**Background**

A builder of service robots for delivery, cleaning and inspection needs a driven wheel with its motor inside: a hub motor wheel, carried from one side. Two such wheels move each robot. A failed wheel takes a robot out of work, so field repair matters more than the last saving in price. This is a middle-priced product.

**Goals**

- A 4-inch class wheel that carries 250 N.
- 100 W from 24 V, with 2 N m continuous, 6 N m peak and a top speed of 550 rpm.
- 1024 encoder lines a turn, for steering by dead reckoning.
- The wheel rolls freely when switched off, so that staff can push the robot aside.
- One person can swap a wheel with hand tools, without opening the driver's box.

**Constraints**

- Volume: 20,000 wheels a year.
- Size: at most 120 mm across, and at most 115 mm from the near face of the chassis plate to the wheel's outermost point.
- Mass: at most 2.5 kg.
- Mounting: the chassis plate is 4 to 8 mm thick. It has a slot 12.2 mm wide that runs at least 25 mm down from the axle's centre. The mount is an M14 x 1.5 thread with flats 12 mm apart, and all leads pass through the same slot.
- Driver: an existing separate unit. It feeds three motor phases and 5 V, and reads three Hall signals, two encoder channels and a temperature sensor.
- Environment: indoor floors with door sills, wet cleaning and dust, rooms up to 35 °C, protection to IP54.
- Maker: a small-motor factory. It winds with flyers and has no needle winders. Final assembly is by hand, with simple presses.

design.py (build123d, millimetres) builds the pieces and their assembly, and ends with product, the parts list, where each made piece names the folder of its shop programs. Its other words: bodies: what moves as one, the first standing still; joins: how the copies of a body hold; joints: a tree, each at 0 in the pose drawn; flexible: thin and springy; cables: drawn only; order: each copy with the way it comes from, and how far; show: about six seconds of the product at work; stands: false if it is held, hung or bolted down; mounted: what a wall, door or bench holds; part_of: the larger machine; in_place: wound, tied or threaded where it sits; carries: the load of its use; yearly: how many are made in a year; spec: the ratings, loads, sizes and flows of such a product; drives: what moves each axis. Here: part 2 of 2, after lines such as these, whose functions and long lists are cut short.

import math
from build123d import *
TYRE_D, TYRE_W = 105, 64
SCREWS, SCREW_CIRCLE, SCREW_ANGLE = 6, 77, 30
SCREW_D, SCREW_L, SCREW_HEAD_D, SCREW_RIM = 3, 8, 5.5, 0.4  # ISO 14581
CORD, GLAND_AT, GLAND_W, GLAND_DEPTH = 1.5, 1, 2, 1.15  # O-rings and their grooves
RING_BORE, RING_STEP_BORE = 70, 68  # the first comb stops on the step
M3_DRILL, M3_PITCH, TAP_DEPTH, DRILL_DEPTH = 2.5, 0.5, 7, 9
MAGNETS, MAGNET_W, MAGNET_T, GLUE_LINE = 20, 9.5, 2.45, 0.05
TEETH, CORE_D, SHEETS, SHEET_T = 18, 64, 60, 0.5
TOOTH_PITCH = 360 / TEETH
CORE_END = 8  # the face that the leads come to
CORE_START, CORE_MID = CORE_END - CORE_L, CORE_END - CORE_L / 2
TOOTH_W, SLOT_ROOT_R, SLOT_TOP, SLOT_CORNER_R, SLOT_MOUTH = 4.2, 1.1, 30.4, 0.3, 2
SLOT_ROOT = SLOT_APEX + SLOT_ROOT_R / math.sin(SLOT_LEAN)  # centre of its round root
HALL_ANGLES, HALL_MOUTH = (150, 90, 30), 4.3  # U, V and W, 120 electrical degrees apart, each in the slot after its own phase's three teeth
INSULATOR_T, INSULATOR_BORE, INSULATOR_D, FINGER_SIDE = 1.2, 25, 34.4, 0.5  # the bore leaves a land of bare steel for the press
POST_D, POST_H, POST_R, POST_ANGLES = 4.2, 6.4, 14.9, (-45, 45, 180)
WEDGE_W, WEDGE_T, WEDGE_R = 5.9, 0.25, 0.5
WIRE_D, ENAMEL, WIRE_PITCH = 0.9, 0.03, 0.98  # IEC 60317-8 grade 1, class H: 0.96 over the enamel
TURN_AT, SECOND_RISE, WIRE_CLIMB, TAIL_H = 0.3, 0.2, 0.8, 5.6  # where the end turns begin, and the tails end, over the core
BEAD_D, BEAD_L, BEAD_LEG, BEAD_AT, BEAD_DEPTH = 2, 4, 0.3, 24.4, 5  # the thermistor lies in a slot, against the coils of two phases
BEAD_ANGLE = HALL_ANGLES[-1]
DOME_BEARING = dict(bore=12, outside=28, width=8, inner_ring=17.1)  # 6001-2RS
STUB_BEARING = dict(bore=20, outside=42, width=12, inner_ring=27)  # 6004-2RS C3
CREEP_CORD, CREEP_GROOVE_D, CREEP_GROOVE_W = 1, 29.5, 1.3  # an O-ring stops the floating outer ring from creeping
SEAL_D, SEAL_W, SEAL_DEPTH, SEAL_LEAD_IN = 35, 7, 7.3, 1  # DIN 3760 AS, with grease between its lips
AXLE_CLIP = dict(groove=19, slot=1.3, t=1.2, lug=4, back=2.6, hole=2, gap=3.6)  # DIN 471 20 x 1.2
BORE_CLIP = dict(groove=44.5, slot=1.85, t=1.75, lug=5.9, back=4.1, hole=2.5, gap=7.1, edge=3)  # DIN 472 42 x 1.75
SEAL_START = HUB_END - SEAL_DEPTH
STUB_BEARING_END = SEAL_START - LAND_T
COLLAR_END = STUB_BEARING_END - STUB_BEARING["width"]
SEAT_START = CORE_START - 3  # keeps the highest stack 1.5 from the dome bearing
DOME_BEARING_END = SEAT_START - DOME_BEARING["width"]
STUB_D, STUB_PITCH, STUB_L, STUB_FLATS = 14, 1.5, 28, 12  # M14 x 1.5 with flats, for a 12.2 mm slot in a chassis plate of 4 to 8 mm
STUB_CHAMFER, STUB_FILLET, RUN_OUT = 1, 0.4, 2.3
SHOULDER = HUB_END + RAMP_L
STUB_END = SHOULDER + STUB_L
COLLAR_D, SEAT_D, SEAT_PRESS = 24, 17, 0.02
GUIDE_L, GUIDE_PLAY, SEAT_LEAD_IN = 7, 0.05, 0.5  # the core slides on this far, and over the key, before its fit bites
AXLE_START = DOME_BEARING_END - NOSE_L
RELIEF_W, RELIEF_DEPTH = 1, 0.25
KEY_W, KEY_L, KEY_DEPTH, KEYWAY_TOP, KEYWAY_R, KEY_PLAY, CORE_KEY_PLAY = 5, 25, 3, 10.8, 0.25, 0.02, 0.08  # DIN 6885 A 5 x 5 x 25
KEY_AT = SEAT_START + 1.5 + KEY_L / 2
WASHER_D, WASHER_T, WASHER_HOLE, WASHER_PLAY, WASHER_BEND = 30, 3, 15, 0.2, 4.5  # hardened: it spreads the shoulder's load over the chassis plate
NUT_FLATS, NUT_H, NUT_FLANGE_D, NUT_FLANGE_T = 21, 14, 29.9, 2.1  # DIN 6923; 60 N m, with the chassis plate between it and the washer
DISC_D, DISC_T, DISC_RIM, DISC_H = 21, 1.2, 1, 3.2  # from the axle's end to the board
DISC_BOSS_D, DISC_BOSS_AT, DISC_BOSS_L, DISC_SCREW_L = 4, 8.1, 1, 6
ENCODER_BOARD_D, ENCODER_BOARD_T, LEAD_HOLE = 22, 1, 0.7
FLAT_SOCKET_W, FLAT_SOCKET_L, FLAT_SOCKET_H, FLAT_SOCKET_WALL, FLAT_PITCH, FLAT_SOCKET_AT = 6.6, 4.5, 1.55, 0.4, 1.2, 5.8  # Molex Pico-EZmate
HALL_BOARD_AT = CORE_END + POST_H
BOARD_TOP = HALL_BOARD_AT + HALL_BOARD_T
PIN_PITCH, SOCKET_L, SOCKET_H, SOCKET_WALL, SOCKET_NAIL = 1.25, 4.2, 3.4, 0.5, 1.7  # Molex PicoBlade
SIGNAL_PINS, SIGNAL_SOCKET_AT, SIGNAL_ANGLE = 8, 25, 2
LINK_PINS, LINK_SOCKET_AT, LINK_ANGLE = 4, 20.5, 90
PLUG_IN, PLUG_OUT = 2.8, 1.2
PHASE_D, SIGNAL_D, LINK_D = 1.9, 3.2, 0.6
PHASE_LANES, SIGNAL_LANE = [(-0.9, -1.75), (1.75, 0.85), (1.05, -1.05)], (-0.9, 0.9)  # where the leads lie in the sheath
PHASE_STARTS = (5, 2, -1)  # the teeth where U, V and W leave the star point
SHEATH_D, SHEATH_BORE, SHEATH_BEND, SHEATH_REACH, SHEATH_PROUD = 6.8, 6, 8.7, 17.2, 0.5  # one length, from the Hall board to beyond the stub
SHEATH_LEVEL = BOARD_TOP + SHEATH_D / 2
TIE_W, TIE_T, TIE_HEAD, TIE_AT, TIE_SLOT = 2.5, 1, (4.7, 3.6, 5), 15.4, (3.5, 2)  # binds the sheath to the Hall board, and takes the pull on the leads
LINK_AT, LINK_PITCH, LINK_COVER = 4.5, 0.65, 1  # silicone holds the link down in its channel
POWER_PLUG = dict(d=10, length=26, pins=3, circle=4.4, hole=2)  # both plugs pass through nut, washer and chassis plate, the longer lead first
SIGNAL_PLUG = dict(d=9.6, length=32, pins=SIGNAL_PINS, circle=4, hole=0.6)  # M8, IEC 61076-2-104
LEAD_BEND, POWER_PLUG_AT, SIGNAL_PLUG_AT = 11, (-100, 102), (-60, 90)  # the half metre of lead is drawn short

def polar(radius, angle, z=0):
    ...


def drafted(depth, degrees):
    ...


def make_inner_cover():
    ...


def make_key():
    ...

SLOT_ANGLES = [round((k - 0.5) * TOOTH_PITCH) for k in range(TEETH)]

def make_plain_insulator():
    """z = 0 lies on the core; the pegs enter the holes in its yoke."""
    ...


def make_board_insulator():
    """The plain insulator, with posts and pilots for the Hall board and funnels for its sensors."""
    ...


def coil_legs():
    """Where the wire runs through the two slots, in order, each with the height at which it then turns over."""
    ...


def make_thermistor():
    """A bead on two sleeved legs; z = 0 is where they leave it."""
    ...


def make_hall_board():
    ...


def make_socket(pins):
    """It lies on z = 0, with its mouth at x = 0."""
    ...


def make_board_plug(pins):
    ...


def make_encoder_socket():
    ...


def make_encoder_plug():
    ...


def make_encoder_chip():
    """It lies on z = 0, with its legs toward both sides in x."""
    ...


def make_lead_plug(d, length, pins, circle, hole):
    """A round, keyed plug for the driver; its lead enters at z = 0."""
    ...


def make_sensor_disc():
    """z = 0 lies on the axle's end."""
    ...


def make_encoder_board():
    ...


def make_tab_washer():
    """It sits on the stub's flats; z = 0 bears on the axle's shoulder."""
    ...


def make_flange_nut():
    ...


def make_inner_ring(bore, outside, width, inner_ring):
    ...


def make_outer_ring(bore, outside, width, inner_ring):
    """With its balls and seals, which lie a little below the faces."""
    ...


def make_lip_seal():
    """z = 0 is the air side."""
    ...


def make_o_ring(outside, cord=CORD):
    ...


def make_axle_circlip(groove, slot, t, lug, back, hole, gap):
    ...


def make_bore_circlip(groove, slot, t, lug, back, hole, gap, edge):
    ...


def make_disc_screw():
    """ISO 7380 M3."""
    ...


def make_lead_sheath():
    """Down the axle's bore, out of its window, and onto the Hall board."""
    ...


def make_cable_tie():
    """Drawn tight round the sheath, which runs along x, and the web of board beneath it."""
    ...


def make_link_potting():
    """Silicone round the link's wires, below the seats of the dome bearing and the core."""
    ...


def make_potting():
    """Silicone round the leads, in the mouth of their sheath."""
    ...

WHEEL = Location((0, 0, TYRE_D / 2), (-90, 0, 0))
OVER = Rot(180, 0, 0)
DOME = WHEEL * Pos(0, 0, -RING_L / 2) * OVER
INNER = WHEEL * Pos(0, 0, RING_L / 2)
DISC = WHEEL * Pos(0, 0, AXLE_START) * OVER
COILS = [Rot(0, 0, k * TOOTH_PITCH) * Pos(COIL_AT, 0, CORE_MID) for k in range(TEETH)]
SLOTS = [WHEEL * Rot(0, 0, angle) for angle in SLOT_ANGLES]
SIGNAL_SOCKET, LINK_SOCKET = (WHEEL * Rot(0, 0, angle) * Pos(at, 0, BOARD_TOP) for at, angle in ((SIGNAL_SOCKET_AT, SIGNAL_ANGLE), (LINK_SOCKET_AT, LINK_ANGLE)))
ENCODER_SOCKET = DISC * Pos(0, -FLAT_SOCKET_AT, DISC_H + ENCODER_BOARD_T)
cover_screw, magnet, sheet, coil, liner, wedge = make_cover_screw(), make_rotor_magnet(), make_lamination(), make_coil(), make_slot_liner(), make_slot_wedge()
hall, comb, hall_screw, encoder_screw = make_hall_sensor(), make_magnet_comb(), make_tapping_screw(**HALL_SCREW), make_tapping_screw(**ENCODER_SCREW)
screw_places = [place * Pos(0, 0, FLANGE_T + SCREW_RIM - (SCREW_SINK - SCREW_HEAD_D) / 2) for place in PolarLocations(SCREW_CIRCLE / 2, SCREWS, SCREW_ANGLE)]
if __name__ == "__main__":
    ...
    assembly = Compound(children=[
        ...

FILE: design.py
        DOME * Pos(0, 0, CREEP_GROOVE_W / 2) * make_o_ring(CREEP_GROOVE_D, CREEP_CORD),  # Bearing O-ring-1
        INNER * make_inner_cover(),  # Inner cover-1
        INNER * Pos(0, 0, -GLAND_AT - GLAND_W / 2) * make_o_ring(RING_STEP_BORE),  # Inner ring seal-1
        *[cover * place * cover_screw for cover in (DOME, INNER) for place in screw_places],  # Cover screw
        WHEEL * Pos(0, 0, DOME_BEARING_END) * make_inner_ring(**DOME_BEARING),  # Dome bearing inner-1
        WHEEL * Pos(0, 0, DOME_BEARING_END) * make_outer_ring(**DOME_BEARING),  # Dome bearing outer-1
        WHEEL * Pos(0, 0, COLLAR_END) * make_inner_ring(**STUB_BEARING),  # Stub bearing inner-1
        WHEEL * Pos(0, 0, COLLAR_END) * make_outer_ring(**STUB_BEARING),  # Stub bearing outer-1
        WHEEL * Pos(0, 0, COLLAR_END - BORE_CLIP["t"]) * make_bore_circlip(**BORE_CLIP),  # Bore circlip-1
        WHEEL * Pos(0, 0, STUB_BEARING_END) * make_axle_circlip(**AXLE_CLIP),  # Axle circlip-1
        WHEEL * Pos(0, 0, SEAL_START + SEAL_W) * OVER * make_lip_seal(),  # Lip seal-1
        WHEEL * Pos(SEAT_D / 2 - KEY_DEPTH, 0, KEY_AT) * Rot(0, 90, 0) * make_key(),  # Key-1
        *[WHEEL * Pos(0, 0, CORE_START + k * SHEET_T) * sheet for k in range(SHEETS)],  # Lamination
        WHEEL * Pos(0, 0, CORE_START) * OVER * make_plain_insulator(),  # Plain insulator-1
        WHEEL * Pos(0, 0, CORE_END) * make_board_insulator(),  # Board insulator-1
        *[slot * Pos(SLOT_ROOT, 0, CORE_MID) * liner for slot in SLOTS],  # Slot liner
        *[WHEEL * place * coil for place in COILS],  # Coil
        *[slot * Pos(SLOT_TOP - WEDGE_T, 0, CORE_MID) * Rot(0, 90, 0) * wedge for slot in SLOTS],  # Slot wedge
        *[WHEEL * Rot(0, 0, angle) * Pos(SLOT_TOP, 0, CORE_END) * hall for angle in HALL_ANGLES],  # Hall sensor
        WHEEL * Rot(0, 0, BEAD_ANGLE) * Pos(BEAD_AT, 0, CORE_END - BEAD_DEPTH) * make_thermistor(),  # Thermistor-1
        WHEEL * Pos(0, 0, HALL_BOARD_AT) * make_hall_board(),  # Hall board-1
        *[WHEEL * Pos(polar(POST_R, angle, BOARD_TOP)) * hall_screw for angle in POST_ANGLES],  # Hall board screw
        SIGNAL_SOCKET * make_socket(SIGNAL_PINS),  # Signal socket-1
        SIGNAL_SOCKET * make_board_plug(SIGNAL_PINS),  # Signal board plug-1
        LINK_SOCKET * make_socket(LINK_PINS),  # Link socket-1
        LINK_SOCKET * make_board_plug(LINK_PINS),  # Link plug-1
        DISC * make_sensor_disc(),  # Sensor disc-1
        DISC * Pos(0, 0, DISC_T) * make_disc_screw(),  # Disc screw-1
        DISC * Pos(0, 0, DISC_H) * make_encoder_board(),  # Encoder board-1
        DISC * Pos(0, 0, DISC_H + ENCODER_BOARD_T) * make_encoder_chip(),  # Encoder chip-1
        *[DISC * Pos(side * DISC_BOSS_AT, 0, DISC_H + ENCODER_BOARD_T) * encoder_screw for side in (1, -1)],  # Encoder board screw
        ENCODER_SOCKET * make_encoder_socket(),  # Encoder socket-1
        ENCODER_SOCKET * make_encoder_plug(),  # Encoder plug-1
        WHEEL * make_link_potting(),  # Link potting-1
        WHEEL * make_lead_sheath(),  # Lead sheath-1
        WHEEL * Pos(TIE_AT, 0, SHEATH_LEVEL) * make_cable_tie(),  # Cable tie-1
        WHEEL * Pos(0, 0, STUB_END + SHEATH_PROUD) * make_potting(),  # Cable potting-1
        WHEEL * Pos(0, 0, SHOULDER) * Rot(0, 0, 90) * make_tab_washer(),  # Tab washer-1
        WHEEL * Pos(0, 0, SHOULDER + WASHER_T) * make_flange_nut(),  # Axle nut-1
        Pos(*POWER_PLUG_AT, POWER_PLUG["d"] / 2) * Rot(0, -90, 0) * make_lead_plug(**POWER_PLUG),  # Power plug-1
        Pos(*SIGNAL_PLUG_AT, SIGNAL_PLUG["d"] / 2) * Rot(0, -90, 0) * make_lead_plug(**SIGNAL_PLUG),  # Signal plug-1
    ])


def copies(name, count, first=1):
    return [f"{name}-{k}" for k in range(first, first + count)]


def cable(d, finish, *corners):
    """A fixed lead through corners in the wheel's frame, bent at three diameters, or at the radius that follows a corner's x, y and z."""
    points = [(WHEEL * Pos(*tuple(corner)[:3])).position for corner in corners]
    radii = [max((3 * d, *tuple(corner)[3:])) for corner in corners]
    ways = [(b - a).normalized() for a, b in zip(points, points[1:])]
    stations = [(points[0], ways[0])]
    for corner, radius, come, go in zip(points[1:], radii[1:], ways, ways[1:]):
        reach = drafted(radius, come.get_angle(go) / 2)
        bend = Edge.make_tangent_arc(corner - come * reach, come, corner + go * reach)
        stations += [(bend @ along, bend % along) for along in (0, 0.5, 1)]
    stations.append((points[-1], ways[-1]))
    return {"d": d, "finish": finish, "through": [["axle", list(point), list(way)] for point, way in stations]}


def tail(tooth, end, height):
    """A point on a coil's start (0) or finish (-1), so high over the core."""
    point = (COILS[tooth % TEETH] * Pos(coil_legs()[end])).position
    return Vector(point.X, point.Y, CORE_END + height)


def winding_links(first):
    """One phase: two opposite groups of three coils in series, the middle coil of each reversed."""
    high, across = TAIL_H - WIRE_D / 2, TEETH // 2
    pairs = [(tail(k, end, high), tail(k + 1, end, high)) for group in (first, first + across) for k, end in ((group, -1), (group + 1, 0))]
    spiral = [polar(22.9 - 0.4 * step, (first + 2) * TOOTH_PITCH + 22 * step, CORE_END + high) for step in range(7)]
    return [cable(WIRE_D, "copper", *way) for way in (*pairs, [tail(first + 2, -1, high), *spiral, tail(first + across, 0, high)])]


def star_link(first):
    """From the start of one phase to that of the next, inside the other tails."""
    high = TAIL_H - WIRE_D / 2 - WIRE_PITCH
    return cable(WIRE_D, "copper", tail(first, 0, high), *[polar(INSULATOR_D / 2 + 0.6, first * TOOTH_PITCH + angle, CORE_END + high) for angle in (20, 38, 56)], tail(first + 3, 0, high))


def in_sheath(lane, plug, at, offset=(0, 0)):
    """From a plug on the floor, through the axle, and round the sheath's bend."""
    (x, y), (plug_x, plug_z) = lane, at
    bend = LEAD_BEND + x - y / 2
    entry = (TYRE_D / 2 - plug["d"] / 2 + offset[0], plug_z + offset[1])
    return [(plug_x, *entry), (plug_x + 16, *entry), (x, y, STUB_END + bend, bend), (x, y, SHEATH_LEVEL + x, SHEATH_BEND - x)]


def phase_lead(k, finish):
    """Out of the sheath, and round the end turns, to which it is laced, as far as its phase's finish."""
    (x, y), high, last = PHASE_LANES[k], TAIL_H + PHASE_D / 2, PHASE_STARTS[k] + TEETH // 2 + 2
    turn, lane = ((23, None), (25, 29.5), (21.5, 22.6))[k]
    round_ends = [polar(lane, angle, CORE_END + high) for angle in range(-45, round(last * TOOTH_PITCH) - 345, -24)] if lane else []
    return cable(PHASE_D, finish, *in_sheath((x, y), POWER_PLUG, POWER_PLUG_AT, (1.1 * y, 1.1 * x)), (turn, y, SHEATH_LEVEL + x), (turn, -10, SHEATH_LEVEL + x), *round_ends, tail(last, -1, high))


def signal_lead():
    x, y = SIGNAL_LANE
    return cable(SIGNAL_D, "black rubber", *in_sheath(SIGNAL_LANE, SIGNAL_PLUG, SIGNAL_PLUG_AT), (SHEATH_REACH + 1, y, SHEATH_LEVEL + x),
                 polar(SIGNAL_SOCKET_AT - PLUG_OUT, SIGNAL_ANGLE, PLUG_LEVEL))


def link_wire(k, finish):
    """From the encoder's plug, in a slack loop round the board's edge and along the axle's channel, to its way in the link plug."""
    way, lane, pin = ((k - (LINK_PINS - 1) / 2) * pitch for pitch in (FLAT_PITCH, LINK_PITCH, PIN_PITCH))
    bend, mouth, back = 3.1 * LINK_D, FLAT_SOCKET_AT + FLAT_SOCKET_L / 2, LINK_SOCKET_AT - PLUG_OUT
    over = AXLE_START - DISC_H - ENCODER_BOARD_T - (FLAT_SOCKET_H + FLAT_SOCKET_WALL) / 2
    loop = [(way, mouth, over), (way, mouth + bend, over), (way, mouth + bend, over + 2 * bend), (lane, LINK_AT, over + 2 * bend)]
    return cable(LINK_D, finish, *loop, (lane, LINK_AT, PLUG_LEVEL - COLLAR_D / 2 + LINK_AT), (lane, COLLAR_D / 2, PLUG_LEVEL), (pin, back - 2, PLUG_LEVEL), (pin, back, PLUG_LEVEL))


PLUG_LEVEL = BOARD_TOP + SOCKET_H / 2
SHEET_COPIES = copies("Lamination", SHEETS)
DOME_SIDE, STUB_SIDE, WINDOW_SIDE, UP = [0, -1, 0], [0, 1, 0], [1, 0, 0], [0, 0, 1]


def put(names, way, travel):
    return {"put": names if isinstance(names, list) else [names], "from": way, "travel": travel}


product = {
    "name": "4-inch servo hub wheel, 24 V 100 W",
    "part_of": "service robot",
    "yearly": 20000,
    "pieces": {
        "Tyre": {"folder": "tyre", "material": "rubber NR", "finish": "black rubber"},
        "Rotor ring": {"folder": "rotor_ring", "material": "mild steel S235", "finish": "grey steel"},
        "Dome cover": {"folder": "dome_cover", "material": "aluminium A380", "finish": "#161616 paint"},
        "Inner cover": {"folder": "inner_cover", "material": "aluminium A380", "finish": "#161616 paint"},
        "Label": {"folder": "label", "material": "PET", "finish": "#1428c8 plastic"},
        "Axle": {"folder": "axle", "material": "alloy steel 42CrMo4", "finish": "blackened steel",
                 "threads": [{"male": True, "d": STUB_D, "pitch": STUB_PITCH, "from": [0, 0, STUB_END], "to": [0, 0, SHOULDER + RUN_OUT]}]},
        "Lamination": {"folder": "lamination", "material": "electrical steel M400-50A", "finish": "grey steel"},
        "Plain insulator": {"folder": "plain_insulator", "material": "PA6-GF30", "finish": "#e8e2cf plastic"},
        "Board insulator": {"folder": "board_insulator", "material": "PA6-GF30", "finish": "#e8e2cf plastic"},
        "Slot liner": {"folder": "slot_liner", "material": "PET", "finish": "white plastic"},  # liner and wedge are class F polyester laminate (DMD)
        "Coil": {"folder": "coil", "material": "copper", "finish": "copper", "flexible": True},
        "Slot wedge": {"folder": "slot_wedge", "material": "PET", "finish": "white plastic"},
        "Hall board": {"folder": "hall_board", "material": "FR4", "finish": "green plastic"},
        "Encoder board": {"folder": "encoder_board", "material": "FR4", "finish": "green plastic"},
        "Sensor disc": {"folder": "sensor_disc", "material": "PA6-GF30", "finish": "black plastic"},
        "Magnet comb": {"folder": "magnet_comb", "material": "PA6-GF30", "finish": "black plastic"},
        "Magnet bush": {"folder": "magnet_bush", "material": "brass C360", "finish": "brass"},
        "Tab washer": {"folder": "tab_washer", "material": "steel C45", "finish": "zinc steel"},
        "Rotor magnet": {"bought": "neodymium arc magnet N38SH 30 x 9.5 x 2.45, nickel plated", "material": "neodymium", "finish": "nickel", "grams": 5.2},  # north and south in turn
        "Encoder magnet": {"bought": "MAGNET 6x2.5", "finish": "nickel"},  # magnetised across its diameter
        "Cover screw": {"bought": "countersunk star-drive screw ISO 14581 M3 x 8, A2, with locking patch", "material": "stainless steel 304", "finish": "stainless steel", "grams": 0.5,
                        "threads": [{"male": True, "d": SCREW_D, "pitch": M3_PITCH, "from": [0, 0, -1.5], "to": [0, 0, -SCREW_L]}]},
        "Dome bearing inner": {"bought": "BEARING 6001"},
        "Dome bearing outer": {"bought": "BEARING 6001"},
        "Stub bearing inner": {"bought": "BEARING 6004"},
        "Stub bearing outer": {"bought": "BEARING 6004"},
        "Wave washer": {"bought": "wave spring washer for bearing 6001, 27.6 x 23 x 0.4, 40 N", "material": "spring steel", "finish": "bright steel", "grams": 0.575, "flexible": True},
        "Shim": {"bought": "bearing shim 23 x 27.8 x 0.2, hardened", "material": "spring steel", "finish": "bright steel", "grams": 0.3},
        "Axle circlip": {"bought": "shaft circlip DIN 471 20 x 1.2, groove 19 x 1.3", "material": "spring steel", "finish": "blackened spring steel", "grams": 1.308},
        "Bore circlip": {"bought": "bore circlip DIN 472 42 x 1.75, groove 44.5 x 1.85", "material": "spring steel", "finish": "blackened spring steel", "grams": 5.434},
        "Lip seal": {"bought": "rotary shaft seal 20 x 35 x 7, type AS, nbr", "material": "rubber", "finish": "black rubber", "grams": 10},
        "Dome ring seal": {"bought": "ORING 67x1.5"},
        "Inner ring seal": {"bought": "ORING 65x1.5"},
        "Bearing O-ring": {"bought": "ORING 27.5x1"},
        "Key": {"bought": "parallel key DIN6885 A 5 x 5 x 25, steel C45", "material": "steel C45", "finish": "bright steel", "grams": 4.7},
        "Hall sensor": {"bought": "Hall latch SS41F, 4.5 to 24 V, flat TO-92", "material": "epoxy", "finish": "black plastic", "grams": 0.1},
        "Thermistor": {"bought": "NTC bead thermistor 10k, 2 x 4, 200 C, sleeved legs", "material": "glass", "finish": "black plastic", "grams": 0.05},
        "Hall board screw": {"bought": "TAPPING 2.2x6.5"},
        "Encoder board screw": {"bought": "TAPPING 1.6x5", "finish": "stainless steel"},
        "Disc screw": {"bought": "ISO7380 M3x6", "finish": "stainless steel"},  # set with threadlocker
        "Signal socket": {"bought": "board socket Molex PicoBlade 53261, 8 ways, 1 A", "material": "PA6", "finish": "#efe6cf plastic", "grams": 0.3},
        "Link socket": {"bought": "board socket Molex PicoBlade 53261, 4 ways, 1 A", "material": "PA6", "finish": "#efe6cf plastic", "grams": 0.2},
        "Signal board plug": {"bought": "crimp plug Molex PicoBlade 51021, 8 ways, 1 A", "material": "PA6", "finish": "white plastic", "grams": 0.2},
        "Link plug": {"bought": "crimp plug Molex PicoBlade 51021, 4 ways, 1 A", "material": "PA6", "finish": "white plastic", "grams": 0.1},
        "Encoder chip": {"bought": "magnetic encoder chip AS5047P, 5 V, TSSOP-14", "material": "epoxy", "finish": "black plastic", "grams": 0.05},
        "Encoder socket": {"bought": "board socket Molex Pico-EZmate 78171, 4 ways, 1.5 A", "material": "PA6", "finish": "black plastic", "grams": 0.05},
        "Encoder plug": {"bought": "crimp plug Molex Pico-EZmate 78172, 4 ways, 1.5 A", "material": "PA6", "finish": "white plastic", "grams": 0.05},
        "Power plug": {"bought": "round keyed motor plug, 10 across, 3 poles, 15 A, 30 A peak", "material": "PA6", "finish": "black plastic", "grams": 3},
        "Signal plug": {"bought": "moulded circular plug M8 A, 9.6 across, 8 ways, 30 V, 1.5 A", "material": "PA6", "finish": "black plastic", "grams": 4},
        "Lead sheath": {"bought": "silicone-coated glass sleeving, bore 6, wall 0.4, class H", "material": "silicone", "finish": "black rubber", "grams": 0.9},
        "Cable tie": {"bought": "cable tie 2.5 x 100, heat-stabilised nylon, 125 C, 80 N", "material": "pa66", "finish": "natural white nylon", "grams": 0.3, "flexible": True},
        "Link potting": {"bought": "RTV silicone adhesive, neutral cure", "material": "silicone", "finish": "white rubber", "grams": 0.25},
        "Cable potting": {"bought": "RTV silicone sealant, neutral cure", "material": "silicone", "finish": "black rubber", "grams": 0.35},
        "Axle nut": {"bought": "serrated flange nut DIN 6923 M14 x 1.5, class 8, zinc plated", "material": "steel", "finish": "zinc steel", "grams": 34.8,
                     "threads": [{"male": False, "d": STUB_D, "pitch": STUB_PITCH, "from": [0, 0, 0], "to": [0, 0, NUT_H]}]},
    },
    "bodies": {
        "axle": ["Axle-1"],
        "wheel": ["Tyre-1", "Rotor ring-1", *copies("Rotor magnet", MAGNETS), *copies("Magnet comb", 2), "Dome cover-1", "Label-1", "Dome ring seal-1", "Magnet bush-1", "Encoder magnet-1", "Shim-1", "Wave washer-1", "Bearing O-ring-1",
                  "Inner cover-1", "Inner ring seal-1", *copies("Cover screw", 2 * SCREWS), "Dome bearing outer-1", "Stub bearing outer-1", "Bore circlip-1", "Lip seal-1"],
    },
    "joins": [
        ["Tyre-1", "Rotor ring-1", "overmould"],
        *[[part, "Rotor ring-1", "glue"] for part in (*copies("Rotor magnet", MAGNETS), *copies("Magnet comb", 2))],
        ["Label-1", "Dome cover-1", "glue"],
        ["Magnet bush-1", "Dome cover-1", "press"],
        ["Encoder magnet-1", "Magnet bush-1", "glue"],
        ["Stub bearing outer-1", "Inner cover-1", "press"],  # set with retaining compound too, which holds it when the aluminium warms
        ["Lip seal-1", "Inner cover-1", "press"],
        ["Bore circlip-1", "Inner cover-1", "snap"],
        ["Axle circlip-1", "Axle-1", "snap"],
        ["Dome bearing inner-1", "Axle-1", "press"],
        *[[one, other, "glue"] for one, other in zip(SHEET_COPIES, SHEET_COPIES[1:])],  # bonding varnish
        *[[sheet, "Axle-1", "press"] for sheet in SHEET_COPIES[round((SEAT_START + GUIDE_L + SEAT_LEAD_IN - CORE_START) / SHEET_T):-round(RELIEF_W / SHEET_T)]],
        ["Plain insulator-1", SHEET_COPIES[0], "glue"],  # baked varnish bonds insulators, liners, wedges and coils to all that they touch
        ["Board insulator-1", SHEET_COPIES[-1], "glue"],
        *[[liner, SHEET_COPIES[SHEETS // 2], "glue"] for liner in copies("Slot liner", TEETH)],
        *[[wedge, liner, "glue"] for wedge, liner in zip(copies("Slot wedge", TEETH), copies("Slot liner", TEETH))],
        *[[coil, liner, "glue"] for coil, liner in zip(copies("Coil", TEETH), copies("Slot liner", TEETH))],
        *[[sensor, f"Slot wedge-{SLOT_ANGLES.index(angle) + 1}", "glue"] for sensor, angle in zip(copies("Hall sensor", 3), HALL_ANGLES)],  # epoxied to the tooth tips as well
        *[["Thermistor-1", f"Coil-{SLOT_ANGLES.index(BEAD_ANGLE) + side}", "glue"] for side in (0, 1)],  # bedded in heat-conducting epoxy
        *[[part, "Hall board-1", "solder"] for part in (*copies("Hall sensor", 3), "Thermistor-1", "Signal socket-1", "Link socket-1")],
        ["Encoder socket-1", "Encoder board-1", "solder"],
        ["Encoder chip-1", "Encoder board-1", "solder"],
        ["Signal board plug-1", "Signal socket-1", "press"],  # the three plugs are held by their sockets' friction locks
        ["Link plug-1", "Link socket-1", "press"],
        ["Encoder plug-1", "Encoder socket-1", "press"],
        ["Link potting-1", "Axle-1", "glue"],
        ["Lead sheath-1", "Axle-1", "glue"],  # bedded in silicone, which seals the bore round it
        ["Cable potting-1", "Lead sheath-1", "glue"],
        *[["Cable tie-1", part, "tie"] for part in ("Lead sheath-1", "Hall board-1")],
    ],
    "joints": [{"name": "spin", "type": "hinge", "on": "axle", "moves": "wheel", "at": [0, 0, TYRE_D / 2], "axis": STUB_SIDE}],
    "drives": [{"joint": "spin", "by": [SHEET_COPIES[SHEETS // 2], "Rotor magnet-1"], "rated": 2, "peak": 6, "speed": 3300, "brake": False}],
    # Rails, both from the robot's servo driver, whose fuse and stop contactor cut the motor:
    #   24 V, three phases, 5.2 A rated and 16 A peak: power plug, leads U, V and W of 1 mm2, 18 coils in star, 0.21 ohm a phase
    #   5 V, 40 mA: signal plug, shielded eight-core cable, Hall board, four link wires, encoder board
    # To the driver's inputs, in the eight-core cable: Hall U, V and W, the encoder's A and B, and the thermistor, on which it trips at 120 C. There is no brake.
    # Ways 1 to 8, at both its ends: 5 V, ground, A, B, thermistor, Hall U, V, W. Phases and Hall lines both run U, V, W as the wheel turns clockwise, seen from the dome.
    # The links between coils are the winding's own wire; the lacing, the sleeved solder joints and the eight cores' fanned ends aren't drawn
    "cables": [
        *[phase_lead(k, finish) for k, finish in enumerate(("yellow plastic", "green plastic", "blue plastic"))],
        *[link for first in PHASE_STARTS for link in winding_links(first)],
        *[star_link(first) for first in PHASE_STARTS[1:]],
        signal_lead(),
        *[link_wire(k, finish) for k, finish in enumerate(("red plastic", "black plastic", "white plastic", "grey plastic"))],  # 5 V, ground, A, B
    ],
    "order": [
        {"group": "hall board", "steps": [
            {"put": ["Hall board-1"]},
            put(["Signal socket-1", "Link socket-1"], STUB_SIDE, 10),
            put([*copies("Hall sensor", 3), "Thermistor-1"], DOME_SIDE, 10),
        ]},
        {"group": "stator", "steps": [
            {"put": SHEET_COPIES[:1]},
            *[put(sheet, STUB_SIDE, 5) for sheet in SHEET_COPIES[1:]],
            put(copies("Slot liner", TEETH), STUB_SIDE, 35),
            put("Plain insulator-1", DOME_SIDE, 10),
            put("Board insulator-1", STUB_SIDE, 10),
            *[{"put": [coil], "in_place": "wound"} for coil in copies("Coil", TEETH)],
            put(copies("Slot wedge", TEETH), STUB_SIDE, 40),
            put("@hall board", STUB_SIDE, 25),
            put(copies("Hall board screw", 3), STUB_SIDE, 12),
        ]},
        {"group": "encoder board", "steps": [{"put": ["Encoder board-1"]}, put(["Encoder chip-1", "Encoder socket-1"], DOME_SIDE, 5)]},  # then set to 1024 lines, through its socket and test pads
        {"group": "inner cover", "steps": [
            {"put": ["Inner cover-1"]},
            put(["Stub bearing outer-1", "Stub bearing inner-1"], DOME_SIDE, 20),
            put("Bore circlip-1", DOME_SIDE, 10),
            put("Inner ring seal-1", DOME_SIDE, 15),
        ]},
        {"group": "rotor", "steps": [
            {"put": ["Rotor ring-1"]},
            {"put": ["Tyre-1"], "in_place": "poured"},  # pressed and vulcanised onto the ring
            put("Magnet comb-1", DOME_SIDE, 45),
            put(copies("Rotor magnet", MAGNETS), DOME_SIDE, 45),
            put("Magnet comb-2", DOME_SIDE, 15),
        ]},
        {"group": "magnet", "steps": [{"put": ["Magnet bush-1"]}, put("Encoder magnet-1", DOME_SIDE, 8)]},
        {"group": "dome", "steps": [
            {"put": ["Dome cover-1"]},
            put("@magnet", STUB_SIDE, 25),
            put("Shim-1", STUB_SIDE, 15),
            put("Wave washer-1", STUB_SIDE, 15),
            put("Bearing O-ring-1", STUB_SIDE, 10),
            put("Dome ring seal-1", STUB_SIDE, 10),
        ]},
        {"put": ["Axle-1"]},
        {"put": ["Link potting-1"], "in_place": "poured"},  # over the link, which is laid in sideways with both its plugs on
        put("Key-1", WINDOW_SIDE, 12),
        put("@stator", DOME_SIDE, 60),  # the ram bears on the bare steel inside the plain insulator
        {"put": ["Lead sheath-1"], "in_place": "threaded"},  # with the leads in it
        {"put": ["Signal board plug-1"], "path": [list(-4 * SIGNAL_SOCKET.x_axis.direction), [0, 70, 0]]},
        {"put": ["Link plug-1"], "path": [[0, 0, 4], [0, 70, 0]]},
        {"put": ["Cable tie-1"], "in_place": "tied"},
        put(["Dome bearing inner-1", "Dome bearing outer-1"], DOME_SIDE, 15),
        put("@inner cover", STUB_SIDE, 70),
        put("Axle circlip-1", STUB_SIDE, 50),
        put("Lip seal-1", STUB_SIDE, 50),
        put("@rotor", DOME_SIDE, 85),  # in a guide press, against the magnets' pull: it slides on a mandrel that is centred on the dome bearing, and the stub is in a collet
        put(copies("Cover screw", SCREWS, SCREWS + 1), STUB_SIDE, 15),
        put("Sensor disc-1", DOME_SIDE, 8),
        put("Disc screw-1", DOME_SIDE, 12),
        put("@encoder board", DOME_SIDE, 8),
        put(copies("Encoder board screw", 2), DOME_SIDE, 10),
        put("Encoder plug-1", DOME_SIDE, 5),
        put("@dome", DOME_SIDE, 25),
        put(copies("Cover screw", SCREWS), DOME_SIDE, 15),
        put("Label-1", DOME_SIDE, 8),
        {"put": ["Cable potting-1"], "in_place": "poured"},
        put(["Power plug-1", "Signal plug-1"], [-1, 0, 0], 15),
        put("Tab washer-1", STUB_SIDE, 40),
        put("Axle nut-1", STUB_SIDE, 40),
    ],
    "show": [
        {"move": {"spin": 60}, "seconds": 1},
        {"move": {"spin": 780}, "seconds": 3, "steady": True},
        {"move": {"spin": 420}, "seconds": 2},
    ],
    "stands": False,
    "mounted": ["Axle-1"],
    "carries": [{"on": ["Tyre-1"], "newtons": 250, "way": UP}],
    "spec": {
        "grams": 1900,
        "volts": 24, "watts": 100, "ip": 54,
        "mates": [["Axle-1", "M14x1.5"]],
        "loads": [{"joint": "spin", "newton_metres": 6}],
    },
}
